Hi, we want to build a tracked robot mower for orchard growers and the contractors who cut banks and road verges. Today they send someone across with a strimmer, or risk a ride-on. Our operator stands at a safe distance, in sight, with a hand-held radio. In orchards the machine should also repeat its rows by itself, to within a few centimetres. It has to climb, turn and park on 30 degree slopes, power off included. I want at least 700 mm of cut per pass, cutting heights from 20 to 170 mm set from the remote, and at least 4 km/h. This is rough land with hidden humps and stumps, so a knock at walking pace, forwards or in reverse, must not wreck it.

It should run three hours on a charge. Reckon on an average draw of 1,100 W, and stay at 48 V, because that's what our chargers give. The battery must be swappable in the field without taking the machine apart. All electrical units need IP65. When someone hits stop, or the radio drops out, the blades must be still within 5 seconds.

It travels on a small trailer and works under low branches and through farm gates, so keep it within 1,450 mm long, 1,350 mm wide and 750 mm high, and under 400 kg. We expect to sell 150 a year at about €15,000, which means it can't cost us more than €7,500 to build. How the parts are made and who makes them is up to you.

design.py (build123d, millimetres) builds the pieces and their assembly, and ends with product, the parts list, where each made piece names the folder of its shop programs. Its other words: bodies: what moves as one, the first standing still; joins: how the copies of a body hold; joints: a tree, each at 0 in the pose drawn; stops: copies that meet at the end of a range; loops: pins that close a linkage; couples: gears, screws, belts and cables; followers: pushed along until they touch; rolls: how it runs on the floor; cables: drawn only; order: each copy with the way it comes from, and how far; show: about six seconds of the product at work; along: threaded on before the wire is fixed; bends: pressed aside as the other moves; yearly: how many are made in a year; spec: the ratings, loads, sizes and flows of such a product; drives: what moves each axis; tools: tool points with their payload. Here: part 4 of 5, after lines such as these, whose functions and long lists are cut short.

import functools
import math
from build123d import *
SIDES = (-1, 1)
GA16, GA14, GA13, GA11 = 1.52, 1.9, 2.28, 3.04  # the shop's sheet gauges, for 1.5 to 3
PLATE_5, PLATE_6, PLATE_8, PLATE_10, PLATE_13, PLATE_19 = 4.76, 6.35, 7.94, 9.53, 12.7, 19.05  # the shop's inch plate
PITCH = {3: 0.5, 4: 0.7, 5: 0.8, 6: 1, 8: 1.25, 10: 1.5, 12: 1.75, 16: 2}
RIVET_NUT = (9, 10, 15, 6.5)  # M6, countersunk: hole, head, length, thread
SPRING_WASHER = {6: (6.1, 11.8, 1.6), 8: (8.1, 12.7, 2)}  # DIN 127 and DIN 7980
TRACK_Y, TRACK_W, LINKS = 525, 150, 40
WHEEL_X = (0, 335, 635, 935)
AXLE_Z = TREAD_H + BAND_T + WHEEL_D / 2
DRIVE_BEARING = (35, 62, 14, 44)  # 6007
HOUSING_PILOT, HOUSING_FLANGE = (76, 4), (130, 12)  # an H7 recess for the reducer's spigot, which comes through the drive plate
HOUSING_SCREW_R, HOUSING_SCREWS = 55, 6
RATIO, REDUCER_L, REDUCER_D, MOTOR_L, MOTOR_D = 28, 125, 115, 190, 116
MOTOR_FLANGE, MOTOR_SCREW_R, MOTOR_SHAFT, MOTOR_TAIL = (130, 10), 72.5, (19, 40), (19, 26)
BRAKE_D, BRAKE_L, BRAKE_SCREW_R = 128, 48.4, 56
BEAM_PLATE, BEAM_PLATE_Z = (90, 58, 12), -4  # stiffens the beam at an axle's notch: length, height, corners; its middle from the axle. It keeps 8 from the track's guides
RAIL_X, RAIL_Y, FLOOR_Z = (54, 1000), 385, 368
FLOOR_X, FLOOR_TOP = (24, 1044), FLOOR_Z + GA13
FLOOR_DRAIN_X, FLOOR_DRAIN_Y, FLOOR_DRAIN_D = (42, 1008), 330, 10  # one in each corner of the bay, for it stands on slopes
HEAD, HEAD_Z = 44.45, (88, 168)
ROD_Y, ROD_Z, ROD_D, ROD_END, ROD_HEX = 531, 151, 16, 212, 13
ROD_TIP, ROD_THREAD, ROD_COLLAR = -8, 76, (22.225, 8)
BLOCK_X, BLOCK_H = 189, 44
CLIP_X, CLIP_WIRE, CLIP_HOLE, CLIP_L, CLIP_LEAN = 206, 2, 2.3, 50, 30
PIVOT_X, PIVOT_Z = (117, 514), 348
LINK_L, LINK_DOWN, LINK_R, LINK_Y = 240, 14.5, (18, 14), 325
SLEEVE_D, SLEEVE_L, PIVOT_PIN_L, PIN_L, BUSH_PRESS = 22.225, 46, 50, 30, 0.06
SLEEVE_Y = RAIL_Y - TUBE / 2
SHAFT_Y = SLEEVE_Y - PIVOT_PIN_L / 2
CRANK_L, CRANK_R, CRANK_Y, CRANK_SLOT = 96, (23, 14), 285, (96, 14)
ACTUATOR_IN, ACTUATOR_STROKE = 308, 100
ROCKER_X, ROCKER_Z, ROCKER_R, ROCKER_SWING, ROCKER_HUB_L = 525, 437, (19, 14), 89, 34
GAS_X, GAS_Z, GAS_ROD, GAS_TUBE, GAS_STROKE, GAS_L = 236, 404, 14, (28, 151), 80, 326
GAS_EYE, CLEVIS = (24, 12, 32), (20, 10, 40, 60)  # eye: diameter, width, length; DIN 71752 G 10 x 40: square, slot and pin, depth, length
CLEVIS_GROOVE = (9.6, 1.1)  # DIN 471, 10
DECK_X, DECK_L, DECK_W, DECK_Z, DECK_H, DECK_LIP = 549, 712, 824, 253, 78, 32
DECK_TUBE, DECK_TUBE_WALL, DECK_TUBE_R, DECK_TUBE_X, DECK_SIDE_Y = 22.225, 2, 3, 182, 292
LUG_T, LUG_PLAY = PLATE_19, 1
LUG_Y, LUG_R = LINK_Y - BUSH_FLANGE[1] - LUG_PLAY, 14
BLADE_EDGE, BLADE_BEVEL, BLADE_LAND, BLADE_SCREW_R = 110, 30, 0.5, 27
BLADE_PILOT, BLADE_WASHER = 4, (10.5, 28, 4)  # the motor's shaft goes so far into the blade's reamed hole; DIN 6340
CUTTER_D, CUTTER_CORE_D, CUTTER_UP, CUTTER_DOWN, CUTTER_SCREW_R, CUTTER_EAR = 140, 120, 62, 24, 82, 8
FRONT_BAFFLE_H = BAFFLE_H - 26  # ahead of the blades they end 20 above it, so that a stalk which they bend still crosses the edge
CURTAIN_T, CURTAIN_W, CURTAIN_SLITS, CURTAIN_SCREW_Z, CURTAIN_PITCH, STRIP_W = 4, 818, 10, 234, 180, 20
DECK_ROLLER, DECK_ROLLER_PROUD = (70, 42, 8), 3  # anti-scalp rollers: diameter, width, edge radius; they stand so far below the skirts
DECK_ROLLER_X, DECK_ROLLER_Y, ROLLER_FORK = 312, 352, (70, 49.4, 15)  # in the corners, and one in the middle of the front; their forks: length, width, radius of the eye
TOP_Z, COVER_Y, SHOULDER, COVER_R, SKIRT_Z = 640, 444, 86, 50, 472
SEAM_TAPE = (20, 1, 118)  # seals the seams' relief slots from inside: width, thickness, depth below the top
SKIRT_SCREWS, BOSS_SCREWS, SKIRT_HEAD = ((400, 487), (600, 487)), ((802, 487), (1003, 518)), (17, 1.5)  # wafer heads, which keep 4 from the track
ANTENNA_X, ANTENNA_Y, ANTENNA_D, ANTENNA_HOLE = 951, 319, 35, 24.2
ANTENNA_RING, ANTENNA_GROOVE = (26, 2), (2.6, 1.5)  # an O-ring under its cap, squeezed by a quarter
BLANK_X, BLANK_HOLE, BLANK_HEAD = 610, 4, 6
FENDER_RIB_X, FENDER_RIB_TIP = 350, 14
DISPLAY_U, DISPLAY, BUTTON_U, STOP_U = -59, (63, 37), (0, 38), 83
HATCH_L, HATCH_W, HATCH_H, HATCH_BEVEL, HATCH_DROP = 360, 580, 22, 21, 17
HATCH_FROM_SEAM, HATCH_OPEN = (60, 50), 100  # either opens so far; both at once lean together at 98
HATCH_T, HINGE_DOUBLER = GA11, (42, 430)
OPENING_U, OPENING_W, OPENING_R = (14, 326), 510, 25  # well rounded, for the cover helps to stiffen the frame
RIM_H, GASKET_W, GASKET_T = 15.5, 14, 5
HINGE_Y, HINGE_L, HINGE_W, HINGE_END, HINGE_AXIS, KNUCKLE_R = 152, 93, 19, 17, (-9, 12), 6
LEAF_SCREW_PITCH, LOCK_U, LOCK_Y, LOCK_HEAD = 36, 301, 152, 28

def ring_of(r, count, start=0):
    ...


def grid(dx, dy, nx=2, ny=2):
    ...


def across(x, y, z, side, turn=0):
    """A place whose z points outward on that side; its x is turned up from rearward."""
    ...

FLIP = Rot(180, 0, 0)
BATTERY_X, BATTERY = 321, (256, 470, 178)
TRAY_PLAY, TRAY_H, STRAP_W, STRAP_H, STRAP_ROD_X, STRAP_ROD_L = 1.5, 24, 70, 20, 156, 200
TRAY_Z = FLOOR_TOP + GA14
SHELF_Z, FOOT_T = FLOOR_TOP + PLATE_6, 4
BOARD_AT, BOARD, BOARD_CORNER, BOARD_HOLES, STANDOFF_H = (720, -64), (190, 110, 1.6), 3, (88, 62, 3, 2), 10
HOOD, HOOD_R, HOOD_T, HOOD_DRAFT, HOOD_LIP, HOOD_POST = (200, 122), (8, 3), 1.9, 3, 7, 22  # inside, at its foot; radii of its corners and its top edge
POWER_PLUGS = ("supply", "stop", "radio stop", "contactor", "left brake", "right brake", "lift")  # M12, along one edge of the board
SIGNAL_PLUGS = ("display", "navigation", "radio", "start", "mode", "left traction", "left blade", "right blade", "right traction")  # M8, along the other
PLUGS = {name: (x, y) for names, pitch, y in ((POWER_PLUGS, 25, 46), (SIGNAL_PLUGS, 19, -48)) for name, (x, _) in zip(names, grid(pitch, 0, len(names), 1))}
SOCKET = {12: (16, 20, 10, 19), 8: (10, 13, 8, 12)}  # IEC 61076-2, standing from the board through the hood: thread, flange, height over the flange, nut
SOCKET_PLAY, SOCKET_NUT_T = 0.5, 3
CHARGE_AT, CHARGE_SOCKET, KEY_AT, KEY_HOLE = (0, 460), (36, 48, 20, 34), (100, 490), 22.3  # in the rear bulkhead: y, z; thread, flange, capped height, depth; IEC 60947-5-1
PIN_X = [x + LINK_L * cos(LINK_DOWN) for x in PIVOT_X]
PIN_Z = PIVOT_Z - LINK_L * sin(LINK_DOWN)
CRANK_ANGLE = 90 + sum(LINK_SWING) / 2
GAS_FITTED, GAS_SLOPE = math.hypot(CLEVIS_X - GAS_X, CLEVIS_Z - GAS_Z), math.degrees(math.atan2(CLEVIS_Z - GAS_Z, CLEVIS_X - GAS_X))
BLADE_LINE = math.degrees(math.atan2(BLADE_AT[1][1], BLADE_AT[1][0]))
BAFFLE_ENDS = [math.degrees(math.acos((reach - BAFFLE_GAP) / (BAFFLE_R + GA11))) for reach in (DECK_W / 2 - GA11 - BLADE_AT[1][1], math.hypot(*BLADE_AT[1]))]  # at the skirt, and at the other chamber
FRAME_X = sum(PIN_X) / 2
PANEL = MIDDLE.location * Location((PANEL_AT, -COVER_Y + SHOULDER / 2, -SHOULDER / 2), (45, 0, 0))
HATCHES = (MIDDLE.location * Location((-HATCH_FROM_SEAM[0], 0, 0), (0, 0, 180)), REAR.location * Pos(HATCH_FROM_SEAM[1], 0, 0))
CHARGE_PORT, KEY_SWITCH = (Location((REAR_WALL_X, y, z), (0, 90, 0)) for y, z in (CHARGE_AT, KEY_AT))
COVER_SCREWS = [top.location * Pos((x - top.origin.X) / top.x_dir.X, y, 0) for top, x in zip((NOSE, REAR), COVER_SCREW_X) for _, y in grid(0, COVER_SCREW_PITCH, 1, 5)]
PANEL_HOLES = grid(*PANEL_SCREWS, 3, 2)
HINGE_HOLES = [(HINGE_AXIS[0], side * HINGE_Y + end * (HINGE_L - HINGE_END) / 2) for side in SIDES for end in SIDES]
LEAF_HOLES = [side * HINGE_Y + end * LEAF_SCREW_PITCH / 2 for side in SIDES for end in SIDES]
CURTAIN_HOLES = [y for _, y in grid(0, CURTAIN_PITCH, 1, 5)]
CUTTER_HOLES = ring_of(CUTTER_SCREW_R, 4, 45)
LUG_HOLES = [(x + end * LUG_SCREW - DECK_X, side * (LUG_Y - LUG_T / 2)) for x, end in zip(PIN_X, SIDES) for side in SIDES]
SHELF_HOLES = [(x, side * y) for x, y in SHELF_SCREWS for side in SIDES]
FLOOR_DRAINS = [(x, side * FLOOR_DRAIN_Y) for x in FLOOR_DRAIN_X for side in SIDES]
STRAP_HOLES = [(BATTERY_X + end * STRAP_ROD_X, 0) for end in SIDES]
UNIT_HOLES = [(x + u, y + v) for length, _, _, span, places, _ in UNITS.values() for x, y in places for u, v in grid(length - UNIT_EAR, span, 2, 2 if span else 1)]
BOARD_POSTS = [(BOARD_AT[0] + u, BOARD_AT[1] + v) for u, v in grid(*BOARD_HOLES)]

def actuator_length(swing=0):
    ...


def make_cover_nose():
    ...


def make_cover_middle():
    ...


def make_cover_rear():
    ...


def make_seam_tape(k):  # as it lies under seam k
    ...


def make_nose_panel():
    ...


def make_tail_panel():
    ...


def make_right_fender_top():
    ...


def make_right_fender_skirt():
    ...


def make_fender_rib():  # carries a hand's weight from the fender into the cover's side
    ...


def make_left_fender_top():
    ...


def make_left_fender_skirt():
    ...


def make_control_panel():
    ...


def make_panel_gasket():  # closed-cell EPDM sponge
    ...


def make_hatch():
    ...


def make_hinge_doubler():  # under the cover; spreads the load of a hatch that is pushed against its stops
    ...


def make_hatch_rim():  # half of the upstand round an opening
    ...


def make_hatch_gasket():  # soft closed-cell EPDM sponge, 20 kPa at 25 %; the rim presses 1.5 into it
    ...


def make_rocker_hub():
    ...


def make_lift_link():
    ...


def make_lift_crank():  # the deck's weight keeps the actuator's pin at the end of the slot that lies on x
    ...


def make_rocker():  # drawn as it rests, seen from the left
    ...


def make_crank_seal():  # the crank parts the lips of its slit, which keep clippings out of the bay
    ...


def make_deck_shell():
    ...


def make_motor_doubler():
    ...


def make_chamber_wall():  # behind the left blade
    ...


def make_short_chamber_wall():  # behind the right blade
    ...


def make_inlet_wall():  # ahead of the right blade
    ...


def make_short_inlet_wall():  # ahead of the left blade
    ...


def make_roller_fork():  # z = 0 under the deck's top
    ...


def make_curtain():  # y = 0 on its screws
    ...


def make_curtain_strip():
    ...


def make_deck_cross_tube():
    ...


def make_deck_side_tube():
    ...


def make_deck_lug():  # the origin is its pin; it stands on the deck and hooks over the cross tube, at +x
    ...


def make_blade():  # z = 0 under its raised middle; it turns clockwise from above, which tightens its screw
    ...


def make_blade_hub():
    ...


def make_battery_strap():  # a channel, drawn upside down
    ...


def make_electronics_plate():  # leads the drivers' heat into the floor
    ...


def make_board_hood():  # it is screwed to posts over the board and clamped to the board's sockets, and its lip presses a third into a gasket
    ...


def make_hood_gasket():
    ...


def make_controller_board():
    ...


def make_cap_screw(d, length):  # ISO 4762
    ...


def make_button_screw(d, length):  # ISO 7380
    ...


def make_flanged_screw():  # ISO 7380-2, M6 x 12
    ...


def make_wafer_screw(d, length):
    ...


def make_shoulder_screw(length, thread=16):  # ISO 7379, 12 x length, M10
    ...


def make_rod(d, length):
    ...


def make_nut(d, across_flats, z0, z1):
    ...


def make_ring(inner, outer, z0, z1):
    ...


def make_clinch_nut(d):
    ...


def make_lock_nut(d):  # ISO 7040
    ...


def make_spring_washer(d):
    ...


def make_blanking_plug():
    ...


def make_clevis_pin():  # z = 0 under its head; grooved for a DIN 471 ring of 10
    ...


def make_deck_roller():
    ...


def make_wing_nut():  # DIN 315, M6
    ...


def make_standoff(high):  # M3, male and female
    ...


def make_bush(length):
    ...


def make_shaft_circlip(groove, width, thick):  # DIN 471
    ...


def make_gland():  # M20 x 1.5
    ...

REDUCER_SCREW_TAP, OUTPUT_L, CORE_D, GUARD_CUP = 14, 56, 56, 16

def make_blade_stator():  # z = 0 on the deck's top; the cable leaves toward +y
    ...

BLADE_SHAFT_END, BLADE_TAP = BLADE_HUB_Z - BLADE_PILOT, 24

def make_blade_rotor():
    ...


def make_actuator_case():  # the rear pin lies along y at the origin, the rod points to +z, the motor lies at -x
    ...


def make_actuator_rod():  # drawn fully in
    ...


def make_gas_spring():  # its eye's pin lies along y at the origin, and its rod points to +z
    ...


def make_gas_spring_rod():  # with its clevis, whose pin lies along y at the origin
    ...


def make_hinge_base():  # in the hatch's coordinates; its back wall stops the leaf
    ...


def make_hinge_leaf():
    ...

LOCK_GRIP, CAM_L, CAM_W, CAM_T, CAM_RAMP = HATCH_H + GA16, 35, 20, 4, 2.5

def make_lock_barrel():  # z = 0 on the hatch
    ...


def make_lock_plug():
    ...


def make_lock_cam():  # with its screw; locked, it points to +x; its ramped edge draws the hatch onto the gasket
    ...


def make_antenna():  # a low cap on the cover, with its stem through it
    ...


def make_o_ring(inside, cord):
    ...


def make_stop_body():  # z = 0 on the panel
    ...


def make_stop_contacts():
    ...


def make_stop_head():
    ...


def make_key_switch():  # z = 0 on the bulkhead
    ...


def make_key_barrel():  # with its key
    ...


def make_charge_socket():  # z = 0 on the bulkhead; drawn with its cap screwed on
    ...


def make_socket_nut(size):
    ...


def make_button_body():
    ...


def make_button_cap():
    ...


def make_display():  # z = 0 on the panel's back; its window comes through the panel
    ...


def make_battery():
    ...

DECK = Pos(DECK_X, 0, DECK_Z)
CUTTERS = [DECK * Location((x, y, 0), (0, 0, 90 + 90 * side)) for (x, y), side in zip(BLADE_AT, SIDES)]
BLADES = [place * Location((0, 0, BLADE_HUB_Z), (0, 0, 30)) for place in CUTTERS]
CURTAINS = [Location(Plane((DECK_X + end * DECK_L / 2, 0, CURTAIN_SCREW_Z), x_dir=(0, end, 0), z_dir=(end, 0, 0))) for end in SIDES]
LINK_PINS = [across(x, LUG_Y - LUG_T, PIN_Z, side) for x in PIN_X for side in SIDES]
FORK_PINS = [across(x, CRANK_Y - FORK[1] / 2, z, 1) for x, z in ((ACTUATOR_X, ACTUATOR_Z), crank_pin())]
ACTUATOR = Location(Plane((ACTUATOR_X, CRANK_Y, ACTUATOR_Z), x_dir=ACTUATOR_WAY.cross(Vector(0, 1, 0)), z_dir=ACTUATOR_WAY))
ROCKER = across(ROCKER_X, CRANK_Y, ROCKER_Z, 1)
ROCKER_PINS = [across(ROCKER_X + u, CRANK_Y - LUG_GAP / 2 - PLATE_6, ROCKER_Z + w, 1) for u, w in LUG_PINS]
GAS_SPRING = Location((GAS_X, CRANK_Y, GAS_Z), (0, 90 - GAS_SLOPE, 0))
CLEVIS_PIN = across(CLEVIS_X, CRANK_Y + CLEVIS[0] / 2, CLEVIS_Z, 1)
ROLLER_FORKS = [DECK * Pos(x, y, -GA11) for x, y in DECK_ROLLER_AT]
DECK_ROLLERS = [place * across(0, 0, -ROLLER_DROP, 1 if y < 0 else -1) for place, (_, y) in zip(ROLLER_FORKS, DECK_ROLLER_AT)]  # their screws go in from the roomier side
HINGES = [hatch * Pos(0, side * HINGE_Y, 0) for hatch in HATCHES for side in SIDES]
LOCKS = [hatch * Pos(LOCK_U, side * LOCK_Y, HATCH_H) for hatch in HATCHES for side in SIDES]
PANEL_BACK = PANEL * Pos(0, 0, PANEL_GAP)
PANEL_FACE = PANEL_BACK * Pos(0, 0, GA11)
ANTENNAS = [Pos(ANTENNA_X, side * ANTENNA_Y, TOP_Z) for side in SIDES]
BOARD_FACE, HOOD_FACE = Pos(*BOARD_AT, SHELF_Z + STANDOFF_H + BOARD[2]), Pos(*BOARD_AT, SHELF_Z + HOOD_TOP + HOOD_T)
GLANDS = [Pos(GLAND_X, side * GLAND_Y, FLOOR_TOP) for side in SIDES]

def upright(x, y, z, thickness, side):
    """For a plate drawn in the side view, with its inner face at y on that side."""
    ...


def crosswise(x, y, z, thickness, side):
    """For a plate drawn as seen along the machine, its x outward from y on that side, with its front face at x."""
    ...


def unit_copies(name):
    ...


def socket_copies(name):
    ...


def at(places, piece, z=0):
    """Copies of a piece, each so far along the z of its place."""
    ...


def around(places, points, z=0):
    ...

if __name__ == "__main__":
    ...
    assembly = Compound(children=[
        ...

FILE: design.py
        *at([across(x, LINK_Y, PIVOT_Z, side, -LINK_DOWN) for x in PIVOT_X for side in SIDES], make_lift_link()),  # Lift link
        across(PIVOT_X[0], CRANK_Y - PLATE_8 / 2, PIVOT_Z, 1, CRANK_ANGLE) * make_lift_crank(),  # Lift crank-1
        *at([across(x, SLEEVE_Y, PIVOT_Z, side) * face for x in PIVOT_X for side in SIDES for face in (Pos(), FLIP)], make_bush(12), SLEEVE_L / 2),  # Pivot bush
        *at([across(x, SHAFT_Y, PIVOT_Z, side) for x in PIVOT_X for side in SIDES], make_shoulder_screw(PIVOT_PIN_L)),  # Pivot pin
        *at([across(x, LINK_Y, PIN_Z, side) * FLIP for x in PIN_X for side in SIDES], make_bush(9)),  # Link bush
        *at(LINK_PINS, make_shoulder_screw(PIN_L)),  # Link pin
        *at([place * FLIP for place in LINK_PINS], make_lock_nut(10)),  # Link nut
        ACTUATOR * make_actuator_case(),  # Actuator-1
        ACTUATOR * Pos(0, 0, actuator_length() - ACTUATOR_IN) * make_actuator_rod(),  # Actuator rod-1
        *at(FORK_PINS, make_shoulder_screw(PIN_L)),  # Actuator pin
        *at([place * FLIP for place in FORK_PINS], make_lock_nut(10)),  # Actuator nut
        Pos(PIVOT_X[0], CRANK_Y, FLOOR_TOP) * make_crank_seal(),  # Crank seal-1
        upright(ROCKER_X, CRANK_Y - PLATE_8 / 2, ROCKER_Z, PLATE_8, 1) * make_rocker(),  # Rocker-1
        ROCKER * make_rocker_hub(),  # Rocker hub-1
        *at([ROCKER, ROCKER * FLIP], make_bush(12), ROCKER_HUB_L / 2),  # Rocker bush
        *at(ROCKER_PINS, make_shoulder_screw(PIVOT_PIN_L)),  # Rocker pin
        *at([place * FLIP for place in ROCKER_PINS], make_lock_nut(10)),  # Rocker nut
        GAS_SPRING * make_gas_spring(),  # Gas spring-1
        GAS_SPRING * Pos(0, 0, GAS_FITTED) * make_gas_spring_rod(),  # Gas spring rod-1
        *at([across(GAS_X, side * CRANK_Y, GAS_Z, side) for side in SIDES], make_ring(12.2, 18, 0, 12), GAS_EYE[1] / 2 + 0.1),  # Eye spacer
        CLEVIS_PIN * make_clevis_pin(),  # Clevis pin-1
        CLEVIS_PIN * Pos(0, 0, -CLEVIS[0] - 1.25) * make_shaft_circlip(CLEVIS_GROOVE[0], 1.8, 1),  # Clevis circlip-1
        # Deck
        DECK * make_deck_shell(),  # Deck shell-1
        *at(CUTTERS, make_motor_doubler(), -GA11 - PLATE_10),  # Motor doubler
        CUTTERS[0] * Location((0, 0, -DECK_H), (0, 0, BAFFLE_ENDS[0] - 90)) * make_chamber_wall(),  # Chamber wall-1
        CUTTERS[1] * Location((0, 0, -DECK_H), (0, 0, BLADE_LINE + BAFFLE_ENDS[1])) * make_short_chamber_wall(),  # Short chamber wall-1
        CUTTERS[1] * Location((0, 0, -GA11 - FRONT_BAFFLE_H), (0, 0, BAFFLE_ENDS[0] - 90)) * make_inlet_wall(),  # Inlet wall-1
        CUTTERS[0] * Location((0, 0, -GA11 - FRONT_BAFFLE_H), (0, 0, BLADE_LINE + BAFFLE_ENDS[1])) * make_short_inlet_wall(),  # Short inlet wall-1
        *at(ROLLER_FORKS, make_roller_fork()),  # Roller fork
        *at(DECK_ROLLERS, make_deck_roller()),  # Deck roller
        *at(DECK_ROLLERS, make_shoulder_screw(PIVOT_PIN_L), -ROLLER_FORK[1] / 2),  # Deck roller pin
        *at([place * FLIP for place in DECK_ROLLERS], make_lock_nut(10), ROLLER_FORK[1] / 2),  # Deck roller nut
        *at([Pos(FRAME_X + end * DECK_TUBE_X, 0, DECK_Z + DECK_TUBE / 2) for end in SIDES], make_deck_cross_tube()),  # Deck cross tube
        *at([Pos(FRAME_X, side * DECK_SIDE_Y, DECK_Z + DECK_TUBE / 2) for side in SIDES], make_deck_side_tube()),  # Deck side tube
        *at([across(x, side * end * (LUG_Y - LUG_T / 2), PIN_Z, end, 90 + 90 * end) for x, end in zip(PIN_X, SIDES) for side in SIDES], make_deck_lug()),  # Deck lug
        *at([place * FLIP for place in around([DECK], LUG_HOLES)], make_cap_screw(8, 16), GA11),  # Deck screw
        *at(CUTTERS, make_blade_stator()),  # Blade motor
        *at([place * Rot(0, 0, 30) for place in CUTTERS], make_blade_rotor()),  # Blade rotor
        *at(around(CUTTERS, CUTTER_HOLES), make_cap_screw(8, 20), CUTTER_EAR),  # Blade motor screw
        *at(BLADES, make_blade_hub()),  # Blade hub
        *at(BLADES, make_blade(), -PLATE_5),  # Blade
        *at([place * FLIP for place in BLADES], make_ring(*BLADE_WASHER[:2], 0, BLADE_WASHER[2]), PLATE_5),  # Blade centre washer
        *at([place * FLIP for place in BLADES], make_cap_screw(10, 25), PLATE_5 + BLADE_WASHER[2]),  # Blade centre screw
        *at([place * FLIP for place in around(BLADES, ring_of(BLADE_SCREW_R, 2))], make_spring_washer(8), PLATE_5),  # Blade washer
        *at([place * FLIP for place in around(BLADES, ring_of(BLADE_SCREW_R, 2))], make_cap_screw(8, 16), PLATE_5 + SPRING_WASHER[8][2]),  # Blade screw
        *at(CURTAINS, make_curtain()),  # Curtain
        *at(CURTAINS, make_curtain_strip(), CURTAIN_T),  # Curtain strip
        *at(around(CURTAINS, [(y, 0) for y in CURTAIN_HOLES]), make_button_screw(6, 20), CURTAIN_T + GA11),  # Curtain screw
        *at([place * FLIP for place in around(CURTAINS, [(y, 0) for y in CURTAIN_HOLES])], make_lock_nut(6), GA11),  # Curtain nut
        # Cover
        Location() * make_cover_nose(),  # Cover nose-1
        Location() * make_cover_middle(),  # Cover middle-1
        Location() * make_cover_rear(),  # Cover rear-1
        Location() * make_seam_tape(0),  # Front seam tape-1
        Location() * make_seam_tape(1),  # Rear seam tape-1
        Location() * make_nose_panel(),  # Nose panel-1
        Location() * make_tail_panel(),  # Tail panel-1
        Location() * make_left_fender_top(),  # Left fender top-1
        Location() * make_right_fender_top(),  # Right fender top-1
        Location() * make_left_fender_skirt(),  # Left fender skirt-1
        Location() * make_right_fender_skirt(),  # Right fender skirt-1
        *at([crosswise(FENDER_RIB_X, 0, 0, GA14, side) for side in SIDES], make_fender_rib()),  # Fender rib
        *at([Pos(BLANK_X, side * ANTENNA_Y, TOP_Z) for side in SIDES], make_blanking_plug()),  # Blanking plug
        *at(COVER_SCREWS, make_ring(6.4, 18, 0, 1.6)),  # Cover washer
        *at(COVER_SCREWS, make_flanged_screw(), 1.6),  # Cover screw
        *at([across(x, COVER_Y, z, side) for side in SIDES for x, z in SKIRT_SCREWS], make_wafer_screw(6, 10)),  # Skirt screw
        *at(ANTENNAS, make_antenna()),  # Antenna
        *at(ANTENNAS, make_o_ring(*ANTENNA_RING), ANTENNA_GROOVE[1] / 2),  # Antenna seal
        *at(ANTENNAS, make_nut(24, 29, -GA16 - 4, -GA16)),  # Antenna nut
        *at([hatch * Location((sum(OPENING_U) / 2, 0, 0), (0, 0, turn)) for hatch in HATCHES for turn in (0, 180)], make_hatch_rim()),  # Hatch rim
        *at(HATCHES, make_hatch()),  # Hatch
        *at(around(HATCHES, [(sum(OPENING_U) / 2, 0)]), make_hatch_gasket(), HATCH_H - HATCH_T - GASKET_T),  # Hatch gasket
        *at(HINGES, make_hinge_base()),  # Hinge base
        *at(HINGES, make_hinge_leaf()),  # Hinge leaf
        *at(around(HATCHES, [(HINGE_AXIS[0], 0)]), make_hinge_doubler(), -GA16 - GA11),  # Hinge doubler
        *at([place * FLIP for place in around(HATCHES, HINGE_HOLES)], make_button_screw(5, 12), GA16 + GA11),  # Hinge screw
        *at([hatch * Location((HATCH_T, y, HINGE_AXIS[1]), (0, 90, 0)) for hatch in HATCHES for y in LEAF_HOLES], make_button_screw(4, 8)),  # Leaf screw
        *at(LOCKS, make_lock_barrel()),  # Lock barrel
        *at(LOCKS, make_lock_plug()),  # Lock plug
        *at(LOCKS, make_lock_cam()),  # Lock cam
        *at(LOCKS, make_nut(19, 22, -HATCH_T - 3, -HATCH_T)),  # Lock nut
        PANEL * make_panel_gasket(),  # Panel gasket-1
        PANEL_BACK * make_control_panel(),  # Control panel-1
        *at(around([PANEL_FACE], PANEL_HOLES), make_cap_screw(4, 10)),  # Panel screw
        *at([place * FLIP for place in around([PANEL], PANEL_HOLES)], make_clinch_nut(4), GA16),  # Panel nut
        PANEL_BACK * Pos(DISPLAY_U, 0, 0) * make_display(),  # Display-1
        *at(around([PANEL_FACE], [(u, 0) for u in BUTTON_U]), make_button_body()),  # Button body
        *at(around([PANEL_FACE], [(u, 0) for u in BUTTON_U]), make_button_cap()),  # Button
        *at(around([PANEL_BACK], [(u, 0) for u in BUTTON_U]), make_nut(19, 22, -3, 0)),  # Button nut
        PANEL_FACE * Pos(STOP_U, 0, 0) * make_stop_body(),  # Stop body-1
        PANEL_FACE * Pos(STOP_U, 0, 0) * make_stop_head(),  # Stop head-1
        PANEL_FACE * Pos(STOP_U, 0, 0) * make_stop_contacts(),  # Stop contacts-1
        PANEL_BACK * Pos(STOP_U, 0, 0) * make_nut(22, 26, -6, 0),  # Stop nut-1
        # Electrics
        Pos(BATTERY_X, 0, TRAY_Z) * make_battery(),  # Battery-1
        Pos(BATTERY_X, 0, TRAY_Z + BATTERY[2]) * FLIP * make_battery_strap(),  # Battery strap-1
        *at([Pos(x, y, FLOOR_Z - 5 + STRAP_ROD_L) for x, y in STRAP_HOLES], make_rod(6, STRAP_ROD_L)),  # Strap rod
        *at([Pos(x, y, FLOOR_TOP) for x, y in STRAP_HOLES], make_nut(6, 10, 0, 5.2)),  # Rod nut
        *at([Pos(x, y, TRAY_Z + BATTERY[2] + GA11) for x, y in STRAP_HOLES], make_spring_washer(6)),  # Strap washer
        *at([Pos(x, y, TRAY_Z + BATTERY[2] + GA11) for x, y in STRAP_HOLES], make_wing_nut(), SPRING_WASHER[6][2]),  # Wing nut
        Pos(0, 0, FLOOR_TOP) * make_electronics_plate(),  # Electronics plate-1
        *at([Pos(x, y, SHELF_Z) for x, y in SHELF_HOLES], make_button_screw(6, 16)),  # Plate screw
        *unit_copies("Traction driver"),  # Traction driver
        *unit_copies("Blade driver"),  # Blade driver
        *unit_copies("Blade brake"),  # Blade brake
        *unit_copies("Converter"),  # Converter
        *unit_copies("RTK receiver"),  # RTK receiver
        *unit_copies("Correction modem"),  # Correction modem
        *unit_copies("Radio receiver"),  # Radio receiver
        *unit_copies("Main fuse"),  # Main fuse
        *unit_copies("Control fuse"),  # Control fuse
        *unit_copies("Charge fuse"),  # Charge fuse
        *unit_copies("Contactor"),  # Contactor
        *unit_copies("Fuse block"),  # Fuse block
        *unit_copies("Bus bar"),  # Bus bar

        *at([Pos(x, y, SHELF_Z + FOOT_T) for x, y in UNIT_HOLES], make_cap_screw(4, 10)),  # Unit screw
        *at([Pos(x, y, SHELF_Z) for x, y in BOARD_POSTS], make_standoff(STANDOFF_H)),  # Standoff
        Pos(*BOARD_AT, SHELF_Z + STANDOFF_H) * make_controller_board(),  # Controller board-1
        *socket_copies("Supply socket"),  # Supply socket
        *socket_copies("Lift socket"),  # Lift socket
        *socket_copies("Coil socket"),  # Coil socket
        *socket_copies("Contactor socket"),  # Contactor socket
        *socket_copies("Stop socket"),  # Stop socket
        *socket_copies("Signal socket"),  # Signal socket
        *socket_copies("Button socket"),  # Button socket
        *socket_copies("Driver socket"),  # Driver socket
        *at(around([BOARD_FACE], grid(*BOARD_HOLES)), make_standoff(HOOD_POST)),  # Hood post
        Pos(*BOARD_AT, SHELF_Z) * make_hood_gasket(),  # Hood gasket-1
        Pos(*BOARD_AT, SHELF_Z) * make_board_hood(),  # Board hood-1
        *at(around([HOOD_FACE], [PLUGS[name] for name in POWER_PLUGS]), make_socket_nut(12)),  # Large socket nut
        *at(around([HOOD_FACE], [PLUGS[name] for name in SIGNAL_PLUGS]), make_socket_nut(8)),  # Small socket nut
        *at(around([HOOD_FACE], grid(*BOARD_HOLES)), make_ring(3.2, 7, 0, 0.5)),  # Hood washer
        *at(around([HOOD_FACE], grid(*BOARD_HOLES)), make_cap_screw(3, 6), 0.5),  # Hood screw
        *at(GLANDS, make_gland()),  # Cable gland
        *at(GLANDS, make_nut(20, 26, -GA13 - 6, -GA13)),  # Gland nut
        CHARGE_PORT * make_charge_socket(),  # Charge socket-1
        CHARGE_PORT * make_nut(CHARGE_SOCKET[0], 46, -GA14 - 6, -GA14),  # Charge socket nut-1
        KEY_SWITCH * make_key_switch(),  # Key switch-1
        KEY_SWITCH * make_key_barrel(),  # Key barrel-1
        KEY_SWITCH * make_stop_contacts(),  # Key contacts-1
        KEY_SWITCH * make_nut(22, 26, -GA14 - 6, -GA14),  # Key nut-1
    ])


# The product

BLACK, DARK, SILVER, ZINC = "#1b1b1c paint", "#454749 paint", "#d3d5da paint", "zinc steel"
STEEL, SHEET, SHAFT_STEEL, BAR_ALLOY = "mild steel S235", "steel DC01", "steel C45", "aluminium 6061-T6"
MADE = {
    (STEEL, BLACK): ["Beam", "Front post", "Middle post", "Rear post", "Outrigger", "Post knee", "Cross member", "Rear cross member", "Cover boss", "Pivot sleeve", "Drive ledge", "Tension block",
                     "Tension gusset", "Actuator lug", "Step plate", "Deck shell", "Motor doubler", "Chamber wall", "Short chamber wall", "Curtain strip",
                     "Slider guide", "Beam plate", "Link stop", "Inlet wall", "Short inlet wall", "Roller fork"],
    (STEEL, DARK): ["Rail", "Drive plate", "Lift link", "Lift crank"],
    (STEEL, ZINC): ["Slider", "Idler head", "Lock plate", "Deck cross tube", "Deck side tube", "Deck lug", "Hinge doubler", "Battery strap", "Rocker", "Rocker hub"],
    ("structural steel S355", BLACK): ["Axle", "Roller stub"],
    ("structural steel S355", DARK): ["Cross shaft"],
    (SHEET, BLACK): ["Floor", "Front bulkhead", "Rear bulkhead", "Battery tray"],
    (SHEET, DARK): ["Left hull side", "Right hull side", "Front valance", "Rear valance"],
    (SHEET, SILVER): ["Cover nose", "Cover middle", "Cover rear", "Nose panel", "Tail panel", "Left fender top", "Right fender top", "Left fender skirt", "Right fender skirt", "Fender rib", "Hatch rim"],
    ("aluminium 5052-H32", BLACK): ["Hatch", "Control panel"],
    ("alloy steel 42CrMo4", "#4a4e4c paint"): ["Sprocket"],
    (SHAFT_STEEL, ZINC): ["Hub cap", "Blade hub"],
    ("alloy steel 42CrMo4", ZINC): ["Sprocket hub"],
    ("alloy steel 42CrMo4", "blackened steel"): ["Drive shaft"],
    ("wear steel 450 HB", BLACK): ["Blade"],
    ("stainless steel 303", "stainless steel"): ["Tension screw"],
    (BAR_ALLOY, "black anodised"): ["Bearing housing"],
    (BAR_ALLOY, "aluminium"): ["Electronics plate"],
    ("aluminium A356", "#3c3c3d paint"): ["Wheel"],
    ("PA6", "black plastic"): ["Wheel cap"],
    ("acetal (POM)", "black plastic"): ["Carrier roller"],
    ("rubber EPDM", "black rubber"): ["Curtain", "Crank seal"],
    ("foam", "black foam"): ["Hatch gasket", "Hood gasket", "Panel gasket"],
    ("ABS", "light grey plastic"): ["Board hood"],
    ("FR4", "green"): ["Controller board"],
}
STANDARD = {
    "ISO7380 M4x8": ["Leaf screw"], "ISO7380 M5x12": ["Hinge screw"], "ISO7380 M6x20": ["Curtain screw"],
    "ISO7380 M6x12": ["Roller screw"], "ISO7380 M6x16": ["Hull screw", "Valance screw", "Front valance screw", "Plate screw"], "ISO7380 M8x30": ["Sprocket screw"],
    "ISO4762 M3x6": ["Hood screw"], "ISO4762 M4x10": ["Unit screw"], "ISO4762 M6x60": ["Brake screw"], "ISO4762 M6x8": ["Tab screw"],
    "ISO4762 M8x16": ["Deck screw", "Blade screw"], "ISO4762 M8x20": ["Blade motor screw"], "ISO4762 M8x25": ["Motor screw"], "ISO4762 M8x30": ["Housing screw"],
    "ISO4762 M10x25": ["Blade centre screw"], f"ROD M6x{STRAP_ROD_L}": ["Strap rod"], "DIN315 M6": ["Wing nut"],
    "ISO7040 M6": ["Curtain nut"], "ISO7040 M10": ["Link nut", "Actuator nut", "Rocker nut", "Deck roller nut"], "ISO4032 M6": ["Rod nut"], "NYLON M3": ["Hood washer"], "ORING 26x2": ["Antenna seal"],
    "CLINCH M4": ["Panel nut"], "CLINCH M6": ["Valance nut", "Hull side nut", "Bulkhead nut", "Floor nut"],
}


def thread(male, d, z0, z1, at=(0, 0), pitch=None):
    return {"male": male, "d": d, "pitch": pitch or PITCH[d], "from": [*at, z0], "to": [*at, z1]}


def unit(name, finish, material, grams, *threads):
    return {"bought": name, "finish": finish, "material": material, "grams": grams} | ({"threads": list(threads)} if threads else {})


def shoulder_screw(length, grams):
    return unit(f"shoulder screw 12 x {length}, M10, ISO 7379", ZINC, "alloy steel 12.9", grams, thread(True, 10, 0, -16))


def standoff(high, grams):
    return unit(f"hexagon standoff M3 x {high}, male and female", "brass", "brass", grams, thread(True, 3, 0, -6), thread(False, 3, high, high - 7))


def board_socket(size, kind, grams):
    shank, _, high, _ = SOCKET[size]
    return unit(f"circular connector M{size} {kind}, for board mounting through a panel, IP67", "nickel", "brass", grams, thread(True, shank, HOOD_POST, HOOD_POST + high, pitch=SOCKET_PITCH[size]))


def socket_nut(size, grams):
    return unit(f"panel nut M{SOCKET[size][0]} x {SOCKET_PITCH[size]}", "nickel", "brass", grams, thread(False, SOCKET[size][0], 0, SOCKET_NUT_T, pitch=SOCKET_PITCH[size]))


SOCKET_PITCH = {12: 1.5, 8: 0.75}
REDUCER = f"planetary reducer, size {REDUCER_D}, {RATIO} to 1, 250 N m, 500 N m peak, with a {HOUSING_PILOT[0]} spigot and a {DRIVE_BEARING[0]} hollow output for two keys"
DRIVE_MOTOR = "brushless motor 48 V 2 kW, 3000 rpm, 6.4 N m, with Hall sensors and encoder, IP65"
BLADE_MOTOR = "brushless deck motor 48 V 1500 W, 3000 rpm, 4.8 N m, sealed bearings, IP65"
BRAKE = "spring-applied brake 16 N m, 24 V, bore 19, 128 x 48.4, with a latching hand release lever and a switch that opens when it is lifted, IP65"
GAS = f"gas spring {GAS_ROD}/{GAS_TUBE[0]}, stroke {GAS_STROKE}, length {GAS_L}, 2500 N, 3500 N when pushed in, with an eye and a clevis DIN 71752 G 10 x 40"
LIFTER = f"electric linear actuator 24 V, 3500 N, 10 mm/s, stroke {ACTUATOR_STROKE}, self-locking, with a short and a long fork, end switches and potentiometer, IP65"
HINGE = f"torque hinge {HINGE_L} long, 4 N m, with a stop at {HATCH_OPEN} degrees"
LOCK = "quarter-turn cam lock 19 x 23, ramped cam 35, key-retaining when open, with dust cap"  # the keys are the hatch's handles
STOP = "emergency stop button 22 mm, 32 mm head, twist release, 2 NC, 24 V 6 A, IP65"
KEY = "key switch 22 mm, two positions, stay-put, 1 NO, IP65"
CHARGE = "panel charge socket 60 V 50 A, two touch-proof poles and a pilot contact, M36, with screw cap, IP67"
BUTTON = "panel push button 19 mm, momentary, lit, 5 V, IP65"
ANTENNA, GLAND = "flush antenna with two elements and two leads, GNSS and LTE / 2.4 GHz, 35 mm, M24, IP67", "cable gland M20 x 1.5, cable 7 to 13 mm, nylon, IP68"
WAFER_SCREW = unit("wafer head screw M6 x 10, head 17 x 1.5, hexagon socket", "stainless steel", "stainless steel 304", 4, thread(True, 6, 0, -10))
RAIL_NUT = unit("countersunk blind rivet nut M6, head 10, 15 long, steel", ZINC, ZINC, 3.5, thread(False, 6, RIVET_NUT[3] - RIVET_NUT[2], -RIVET_NUT[2]))
PIVOT_BUSH = unit("flanged plain bush 12 x 14 x 12, flange 20, plastic", "dark grey plastic", "filled pa6", 1)
TAPE = unit(f"self-adhesive rubber sealing tape {SEAM_TAPE[0]} x {SEAM_TAPE[1]}, from the roll", "black rubber", "rubber EPDM", 25)
BOUGHT = {
    "Track": unit(f"rubber track {TRACK_W} x 72 x {LINKS}, corded, with steel cores", "#202021 rubber", "rubber NR", 15000),
    "Axle circlip": unit("shaft circlip DIN 471 20 x 1.2", "blackened steel", "spring steel", 1.3),
    "Drive circlip": unit("shaft circlip DIN 471 35 x 1.5", "blackened steel", "spring steel", 4),
    "Wheel circlip": unit("bore circlip DIN 472 47 x 1.75", "stainless steel", "stainless spring steel 301", 6.5),
    "Spring clip": unit(f"R-clip {CLIP_WIRE} mm, DIN11024, zinc-plated", ZINC, "spring steel", 3) | {"flexible": True},
    "Roller spacer": unit("spacer sleeve 12.2 x 15 x 14", ZINC, "steel", 7),
    "Roller washer": unit("washer 6.4 x 15 x 1.6", "stainless steel", "stainless steel 304", 2),
    "Cover screw": unit("flanged button head screw ISO 7380-2 M6 x 12, flange 13.6", "stainless steel", "stainless steel 304", 4, thread(True, 6, 0, -12)),
    "Cover washer": unit("large washer ISO 7093 M6", "stainless steel", "stainless steel 304", 3),
    "Rail nut": RAIL_NUT, "Front valance nut": RAIL_NUT,
    "Strap washer": unit("spring lock washer M6, DIN 127 B, 6.1 x 11.8 x 1.6", ZINC, "spring steel", 0.8),
    "Blade washer": unit("spring lock washer M8, DIN 7980, square section, 8.1 x 12.7 x 2", ZINC, "spring steel", 1.1),
    "Blade centre washer": unit("heavy washer DIN 6340 M10, 10.5 x 28 x 4, hardened", "blackened steel", "hardened steel", 16),
    "Blanking plug": unit("rubber blanking plug for a 4 mm hole, 1.5 mm panel", "black rubber", "rubber EPDM", 0.1),
    "Floor drain": unit(f"duckbill drain grommet for a {FLOOR_DRAIN_D} mm hole, 2.3 mm panel", "black rubber", "rubber EPDM", 0.9),
    "Front seam tape": TAPE, "Rear seam tape": TAPE,
    "Skirt screw": WAFER_SCREW, "Boss screw": WAFER_SCREW,
    "Panel screw": {"bought": "ISO4762 M4x10", "finish": "stainless steel"},
    "Hub screw": {"bought": "ISO10642 M12x30", "finish": "blackened steel"},
    "Hub key": unit("parallel key DIN 6885 AB 10 x 8 x 45", "steel", SHAFT_STEEL, 28),
    "Reducer key": unit("parallel key DIN 6885 A 10 x 8 x 50", "steel", SHAFT_STEEL, 30),
    "Wheel bearing inner": unit("double-row angular ball bearing 3204-2RS, 20 x 47 x 20.6", "steel", "bearing steel 100Cr6", 48),
    "Wheel bearing outer": unit("double-row angular ball bearing 3204-2RS, 20 x 47 x 20.6", "steel", "bearing steel 100Cr6", 112),
    "Roller bearing inner": unit("ball bearing 6901-2RS, 12 x 24 x 6", "steel", "bearing steel 100Cr6", 3.5),
    "Roller bearing outer": unit("ball bearing 6901-2RS, 12 x 24 x 6", "steel", "bearing steel 100Cr6", 7.5),
    "Drive bearing inner": unit("ball bearing 6007-2RS C3, 35 x 62 x 14", "steel", "bearing steel 100Cr6", 50),
    "Drive bearing outer": unit("ball bearing 6007-2RS C3, 35 x 62 x 14", "steel", "bearing steel 100Cr6", 105),
    "Shaft seal": unit("rotary shaft seal 40 x 62 x 7, type AS, nbr", "black rubber", "rubber", 27),
    "Reducer case": unit(REDUCER, "grey paint", "steel", 6400, *[thread(False, 8, 0, -REDUCER_SCREW_TAP, p) for p in ring_of(HOUSING_SCREW_R, HOUSING_SCREWS)],
                         *[thread(False, 8, -REDUCER_L, 16 - REDUCER_L, p) for p in ring_of(MOTOR_SCREW_R, 4, 45)]),
    "Reducer output": unit(REDUCER, "steel", "hardened steel", 750),
    "Reducer input": unit(REDUCER, "steel", "hardened steel", 900),
    "Drive motor": unit(DRIVE_MOTOR, "black paint", "aluminium and steel", 7600, *[thread(False, 6, -MOTOR_L, 15 - MOTOR_L, p) for p in ring_of(BRAKE_SCREW_R, 3, 90)]),
    "Drive rotor": unit(DRIVE_MOTOR, "steel", "steel", 3000),
    "Brake": unit(BRAKE, ZINC, STEEL, 2344),
    "Brake disc": unit(BRAKE, "black", "steel hub, aluminium disc with linings", 255),
    "Brake lever": unit(BRAKE, ZINC, STEEL, 150),
    "Release switch": unit(BRAKE, "black plastic", "PBT-GF30", 12),
    "Blade motor": unit(BLADE_MOTOR, "#2a2a2c paint", "aluminium and steel", 4200),
    "Blade rotor": unit(BLADE_MOTOR, "steel", "steel", 2300, thread(False, 10, BLADE_SHAFT_END, BLADE_SHAFT_END + BLADE_TAP)),
    "Pivot bush": PIVOT_BUSH, "Rocker bush": PIVOT_BUSH,
    "Link bush": unit("flanged plain bush 12 x 14 x 9, flange 20, plastic", "dark grey plastic", "filled pa6", 1),
    "Pivot pin": shoulder_screw(PIVOT_PIN_L, 70), "Link pin": shoulder_screw(PIN_L, 52), "Actuator pin": shoulder_screw(PIN_L, 52),
    "Rocker pin": shoulder_screw(PIVOT_PIN_L, 70), "Deck roller pin": shoulder_screw(PIVOT_PIN_L, 70),
    "Deck roller": unit(f"anti-scalp roller {DECK_ROLLER[0]} x {DECK_ROLLER[1]}, plain bore 12.2, solid nylon", "black plastic", "PA6", 170),
    "Gas spring": unit(GAS, "black paint", STEEL, 230),
    "Gas spring rod": unit(GAS, "chrome", SHAFT_STEEL, 300),
    "Eye spacer": unit("spacer sleeve 12.2 x 18 x 12", ZINC, "steel", 13),
    "Clevis pin": unit("headed pin 10 x 23 with a circlip groove, for a clevis DIN 71752", ZINC, SHAFT_STEEL, 17),
    "Clevis circlip": unit("shaft circlip DIN 471 10 x 1", "blackened steel", "spring steel", 0.4),
    "Actuator": unit(LIFTER, "aluminium", "aluminium and zinc", 1350),
    "Actuator rod": unit(LIFTER, "chrome", "stainless steel", 600),
    "Hinge base": unit(HINGE, "black paint", "zinc", 70, *[thread(False, 5, 0, 9.5, (HINGE_AXIS[0], end * (HINGE_L - HINGE_END) / 2)) for end in SIDES]),
    "Hinge leaf": unit(HINGE, "black paint", "zinc", 55, *[{"male": False, "d": 4, "pitch": PITCH[4], "from": [0, y, HINGE_AXIS[1]], "to": [-6.5, y, HINGE_AXIS[1]]} for _, y in grid(0, LEAF_SCREW_PITCH, 1, 2)]),
    "Lock barrel": unit(LOCK, "chrome", "zinc", 28, thread(True, 19, 0, 0.2 - LOCK_GRIP, pitch=1)),
    "Lock plug": unit(LOCK, ZINC, "zinc", 22),
    "Lock cam": unit(LOCK, ZINC, "steel", 20),
    "Lock nut": unit(LOCK, ZINC, "steel", 3, thread(False, 19, -HATCH_T, -HATCH_T - 3, pitch=1)),
    "Antenna": unit(ANTENNA, "black plastic", "PC", 45, thread(True, 24, 0, -22, pitch=1.5)),
    "Antenna nut": unit(ANTENNA, "nickel", "brass", 9, thread(False, 24, -GA16, -GA16 - 4, pitch=1.5)),
    "Display": unit("sealed display module 2.4 inch, 24 V 1 W, CAN", "white plastic", "PC", 60),
    "Button body": unit(BUTTON, "stainless steel", "stainless steel 304", 22, thread(True, 19, 0, -16, pitch=1)),
    "Button": unit(BUTTON, "#cfeaf2 plastic", "PC", 2),
    "Button nut": unit(BUTTON, "nickel", "brass", 4, thread(False, 19, 0, -3, pitch=1)),
    "Stop body": unit(STOP, "grey plastic", "PA6", 16, thread(True, 22, 0, -13, pitch=1.5)),
    "Stop head": unit(STOP, "#e0282c plastic", "PA6", 9),
    "Stop contacts": unit(STOP, "grey plastic", "PA6", 26),
    "Stop nut": unit(STOP, "grey plastic", "PA6", 4, thread(False, 22, 0, -6, pitch=1.5)),
    "Key switch": unit(KEY, "chrome", "zinc", 35, thread(True, 22, 0, -13, pitch=1.5)),
    "Key barrel": unit(KEY, "nickel", "brass", 28),
    "Key contacts": unit(KEY, "grey plastic", "PA6", 18),
    "Key nut": unit(KEY, "grey plastic", "PA6", 4, thread(False, 22, -GA14, -GA14 - 6, pitch=1.5)),
    "Charge socket": unit(CHARGE, "black plastic", "PA6-GF30 V0", 90, thread(True, CHARGE_SOCKET[0], 0, -16, pitch=1.5)),
    "Charge socket nut": unit(CHARGE, "black plastic", "PA6-GF30 V0", 8, thread(False, CHARGE_SOCKET[0], -GA14, -GA14 - 6, pitch=1.5)),
    "Battery": unit("lithium iron phosphate battery 48 V 80 Ah, 16 cells, 250 A, 420 A for 10 s, with protection board (BMS), thermistors and isolator, IP65", "#28406a paint", "steel case", 38000),
    "Traction driver": unit("brushless motor driver 48 V, 60 A, 120 A peak, CAN, IP65", "aluminium", "aluminium", 1500),
    "Blade driver": unit("brushless motor driver 48 V, 40 A, 80 A peak, with electric braking, CAN, IP65", "aluminium", "aluminium", 800),
    "Blade brake": unit("dynamic brake unit: three-pole changeover contactor 50 A, coil 24 V 4 W, which at rest puts the motor on three 0.47 ohm 50 W resistors, IP65", "aluminium", "aluminium", 520),
    "Converter": unit("DC converter 48 V to 24 V, 20 A, current limited, with remote on/off, IP67", "aluminium", "aluminium", 560),
    "RTK receiver": unit("RTK navigation computer with two antenna inputs, correction input and inertial unit, 24 V 6 W, CAN, IP67", "black paint", "aluminium", 380),
    "Correction modem": unit("LTE modem with NTRIP client, for RTK corrections, 24 V 2 W, serial output, IP67", "black paint", "aluminium", 110),
    "Radio receiver": unit("2.4 GHz safety remote control receiver, 24 V 3 W, CAN, with two monitored stop relays 6 A (ISO 13849 PL d) that open on the transmitter's stop button or 0.5 s without its signal, IP67",
                           "black plastic", "PA6-GF30 V0", 350),
    "Main fuse": unit("fuse 250 A 80 V in a sealed holder, IP67", "black plastic", "copper, in a PA6-GF30 V0 holder", 140),
    "Control fuse": unit("fuse 15 A 80 V in a sealed holder, IP67", "black plastic", "copper, in a PA6-GF30 V0 holder", 35),
    "Charge fuse": unit("fuse 50 A 80 V in a sealed holder, IP67", "black plastic", "copper, in a PA6-GF30 V0 holder", 40),
    "Contactor": unit("sealed contactor 48 V 300 A, coil 24 V 6 W, with precharge resistor, IP67", "black plastic", "PA6-GF30 V0", 450),
    "Fuse block": unit("sealed distribution block 300 A with four branch fuses 80 V, two of 80 A and two of 50 A, IP67", "#8a1f1c plastic", "copper, under a PA6-GF30 V0 cover", 420),
    "Bus bar": unit("sealed bus bar 300 A, seven studs under boots, IP67", "black plastic", "copper, under a PA6-GF30 V0 cover", 320),
    "Supply socket": board_socket(12, "T, 4 pins, male, 12 A", 18), "Lift socket": board_socket(12, "T, 4 pins, female, 12 A", 18),
    "Coil socket": board_socket(12, "A, 4 pins, female, 4 A", 16), "Contactor socket": board_socket(12, "D, 4 pins, female, 4 A", 16), "Stop socket": board_socket(12, "B, 5 pins, female, 4 A", 16),
    "Signal socket": board_socket(8, "A, 4 pins, female, 3 A", 7), "Button socket": board_socket(8, "A, 3 pins, female, 3 A", 7), "Driver socket": board_socket(8, "A, 4 pins, male, 3 A", 7),
    "Large socket nut": socket_nut(12, 3), "Small socket nut": socket_nut(8, 1.2),
    "Standoff": standoff(STANDOFF_H, 2), "Hood post": standoff(HOOD_POST, 4.8),
    "Cable gland": unit(GLAND, "light grey plastic", "PA6", 13, thread(True, 20, 0, -9, pitch=1.5)),
    "Gland nut": unit(GLAND, "light grey plastic", "PA6", 2, thread(False, 20, -GA13, -GA13 - 6, pitch=1.5)),
}
PIECES = {name: {"folder": name.lower().replace(" ", "_"), "material": material, "finish": finish} for (material, finish), names in MADE.items() for name in names}
PIECES |= {name: {"bought": size} | ({"finish": "stainless steel"} if size.startswith("ISO7380") else {}) for size, names in STANDARD.items() for name in names} | BOUGHT
PIECES["Tension screw"]["threads"] = [thread(True, ROD_D, ROD_TIP, ROD_TIP + ROD_THREAD)]
PIECES["Idler head"]["threads"] = [{"male": False, "d": ROD_D, "pitch": PITCH[ROD_D]} | {key: [end * HEAD / 2, ROD_Y - TRACK_Y, ROD_Z - AXLE_Z] for key, end in zip(("from", "to"), SIDES)}]


def each(name, *numbers):
    return [f"{name}-{k}" for k in numbers]


def run(name, count, group=0):
    """So many copies in a row: the first such set, or a later one."""
    return each(name, *range(group * count + 1, (group + 1) * count + 1))


def numbered(k, *names):
    return [f"{name}-{k}" for name in names]


def put(copies, way=None, travel=0, **more):
    return {"put": [copies] if isinstance(copies, str) else copies} | ({"from": list(way), "travel": travel} if way is not None else {}) | more


def group(name, *steps):
    return {"group": name, "steps": list(steps)}


def way_of(place, sign=1):
    return [round(sign * v, 6) for v in Plane(place).z_dir]


def joint(name, on, place, kind="hinge", moves=None, **more):
    return {"name": name, "type": kind, "on": on, "moves": moves or name, "at": list(place.position), "axis": way_of(place)} | more


def axis_y(x, y, z):
    return across(x, y, z, 1)


UP, DOWN, FORWARD, REARWARD = (0, 0, 1), (0, 0, -1), (-1, 0, 0), (1, 0, 0)
BODIES, JOINTS, JOINS, COUPLES, DRIVEN, STOPS = {"frame": ["Floor-1"]}, [], [], [], [], []
FRAME_STEPS, HULL_STEPS, SPROCKET_STEPS, ORDER = [], [], [], []


def join(kind, first, *others):
    JOINS.extend([first, other, kind] for other in others)


# Screws in tapped holes and clinch nuts go in with medium threadlocker.
# The frame: MIG welded in a fixture, then powder coated
join("weld", "Floor-1", *run("Rail", 2), *run("Cross member", 2), *run("Drive plate", 2), "Front bulkhead-1", "Rear bulkhead-1", *run("Actuator lug", 2), "Battery tray-1")
join("weld", "Cross member-2", *run("Actuator lug", 2))
join("press", "Floor-1", *run("Floor nut", 6))
join("press", "Front bulkhead-1", *run("Bulkhead nut", 5))
join("press", "Rear bulkhead-1", *run("Bulkhead nut", 5, 1))
join("press", "Rear valance-1", *run("Valance nut", 6))
join("glue", "Floor-1", "Crank seal-1")
FRAME_STEPS += [put("Rear cross member-1"), put(run("Rail", 2), UP, 80), put(run("Cross member", 2), UP, 80)]
for i, side in enumerate(SIDES):
    k, out, axles = i + 1, (0, side, 0), run("Axle", 4, i)
    join("weld", f"Rail-{k}", *run("Cross member", 2), "Rear cross member-1", "Front valance-1", *numbered(k, "Outrigger", "Front post", "Step plate", "Pivot sleeve", "Link stop"), *numbered(k + 2, "Pivot sleeve", "Link stop"))
    join("weld", f"Beam-{k}", *numbered(k, "Slider guide", "Front post", "Middle post", "Rear post", "Tension block", "Tension gusset"), *axles[1:], *run("Beam plate", 6, i))
    for n, axle in enumerate(axles[1:], 3 * i):
        join("weld", axle, *run("Beam plate", 2, n))
    join("weld", f"Outrigger-{k}", *numbered(k, "Middle post", "Post knee", "Roller stub"))
    join("weld", f"Middle post-{k}", f"Post knee-{k}")
    join("weld", f"Drive plate-{k}", "Rear cross member-1", "Rear bulkhead-1", *numbered(k, "Rear post", "Step plate", "Drive ledge"), *run("Cover boss", 2, i))
    join("weld", f"Tension block-{k}", f"Tension gusset-{k}")
    join("weld", f"Idler head-{k}", f"Slider-{k}", axles[0])
    FRAME_STEPS += [put(each("Pivot sleeve", k, k + 2), out, 60), put(each("Link stop", k, k + 2), DOWN, 40), put(numbered(k, "Outrigger", "Drive plate"), out, 60), put(f"Step plate-{k}", FORWARD, 30), put([f"Drive ledge-{k}", f"Post knee-{k}"], out, 60),
                    put([f"Roller stub-{k}", *run("Cover boss", 2, i)], out, 60), put(numbered(k, "Front post", "Middle post", "Rear post"), out, 60),
                    group(f"beam {k}", put(f"Beam-{k}"), put(f"Slider guide-{k}", FORWARD, 20), put([*axles[1:], f"Tension block-{k}"], UP, 40), put(f"Tension gusset-{k}", out, 30),
                          put(each("Beam plate", *range(6 * i + 1, 6 * i + 7, 2)), out, 45), put(each("Beam plate", *range(6 * i + 2, 6 * i + 7, 2)), (0, -side, 0), 45)), put(f"@beam {k}", DOWN, 80)]
FRAME_STEPS += [*[put(f"Front valance nut-{k}", (0, side, 0), 20) for k, side in enumerate(SIDES, 1)], put("Front valance-1", FORWARD, 120),
                group("floor", put("Floor-1"), put(run("Floor nut", 6), DOWN, 10)), put("@floor", UP, 250), put([*run("Actuator lug", 2), "Battery tray-1"], UP, 60)]
for k, name in enumerate(("Front bulkhead", "Rear bulkhead")):
    FRAME_STEPS += [group(name.lower(), put(f"{name}-1"), put(run("Bulkhead nut", 5, k), way_of(COVER_SCREWS[5 * k], -1), 10)), put(f"@{name.lower()}", UP, 200)]
ORDER += FRAME_STEPS
DRAINS = run("Floor drain", len(FLOOR_DRAINS))
join("snap", "Floor-1", *DRAINS)
ORDER += [put(DRAINS, UP, 16)]
ORDER += [put(["Charge socket-1", "Key switch-1", "Key barrel-1"], REARWARD, 50), *[put(copies, path=[[-85, 0, 0], [0, 0, 250]]) for copies in (["Charge socket nut-1", "Key nut-1"], "Key contacts-1")]]
ORDER += [group("rear valance", put("Rear valance-1"), *[put(run("Valance nut", 3, i), (0, -side, 0), 10) for i, side in enumerate(SIDES)]), put("@rear valance", REARWARD, 200)]

KEEPER_TRAVEL = WHEEL_X[1] - BEAM_PLATE[0] / 2 - (BLOCK_X + PLATE_13 + GA11)
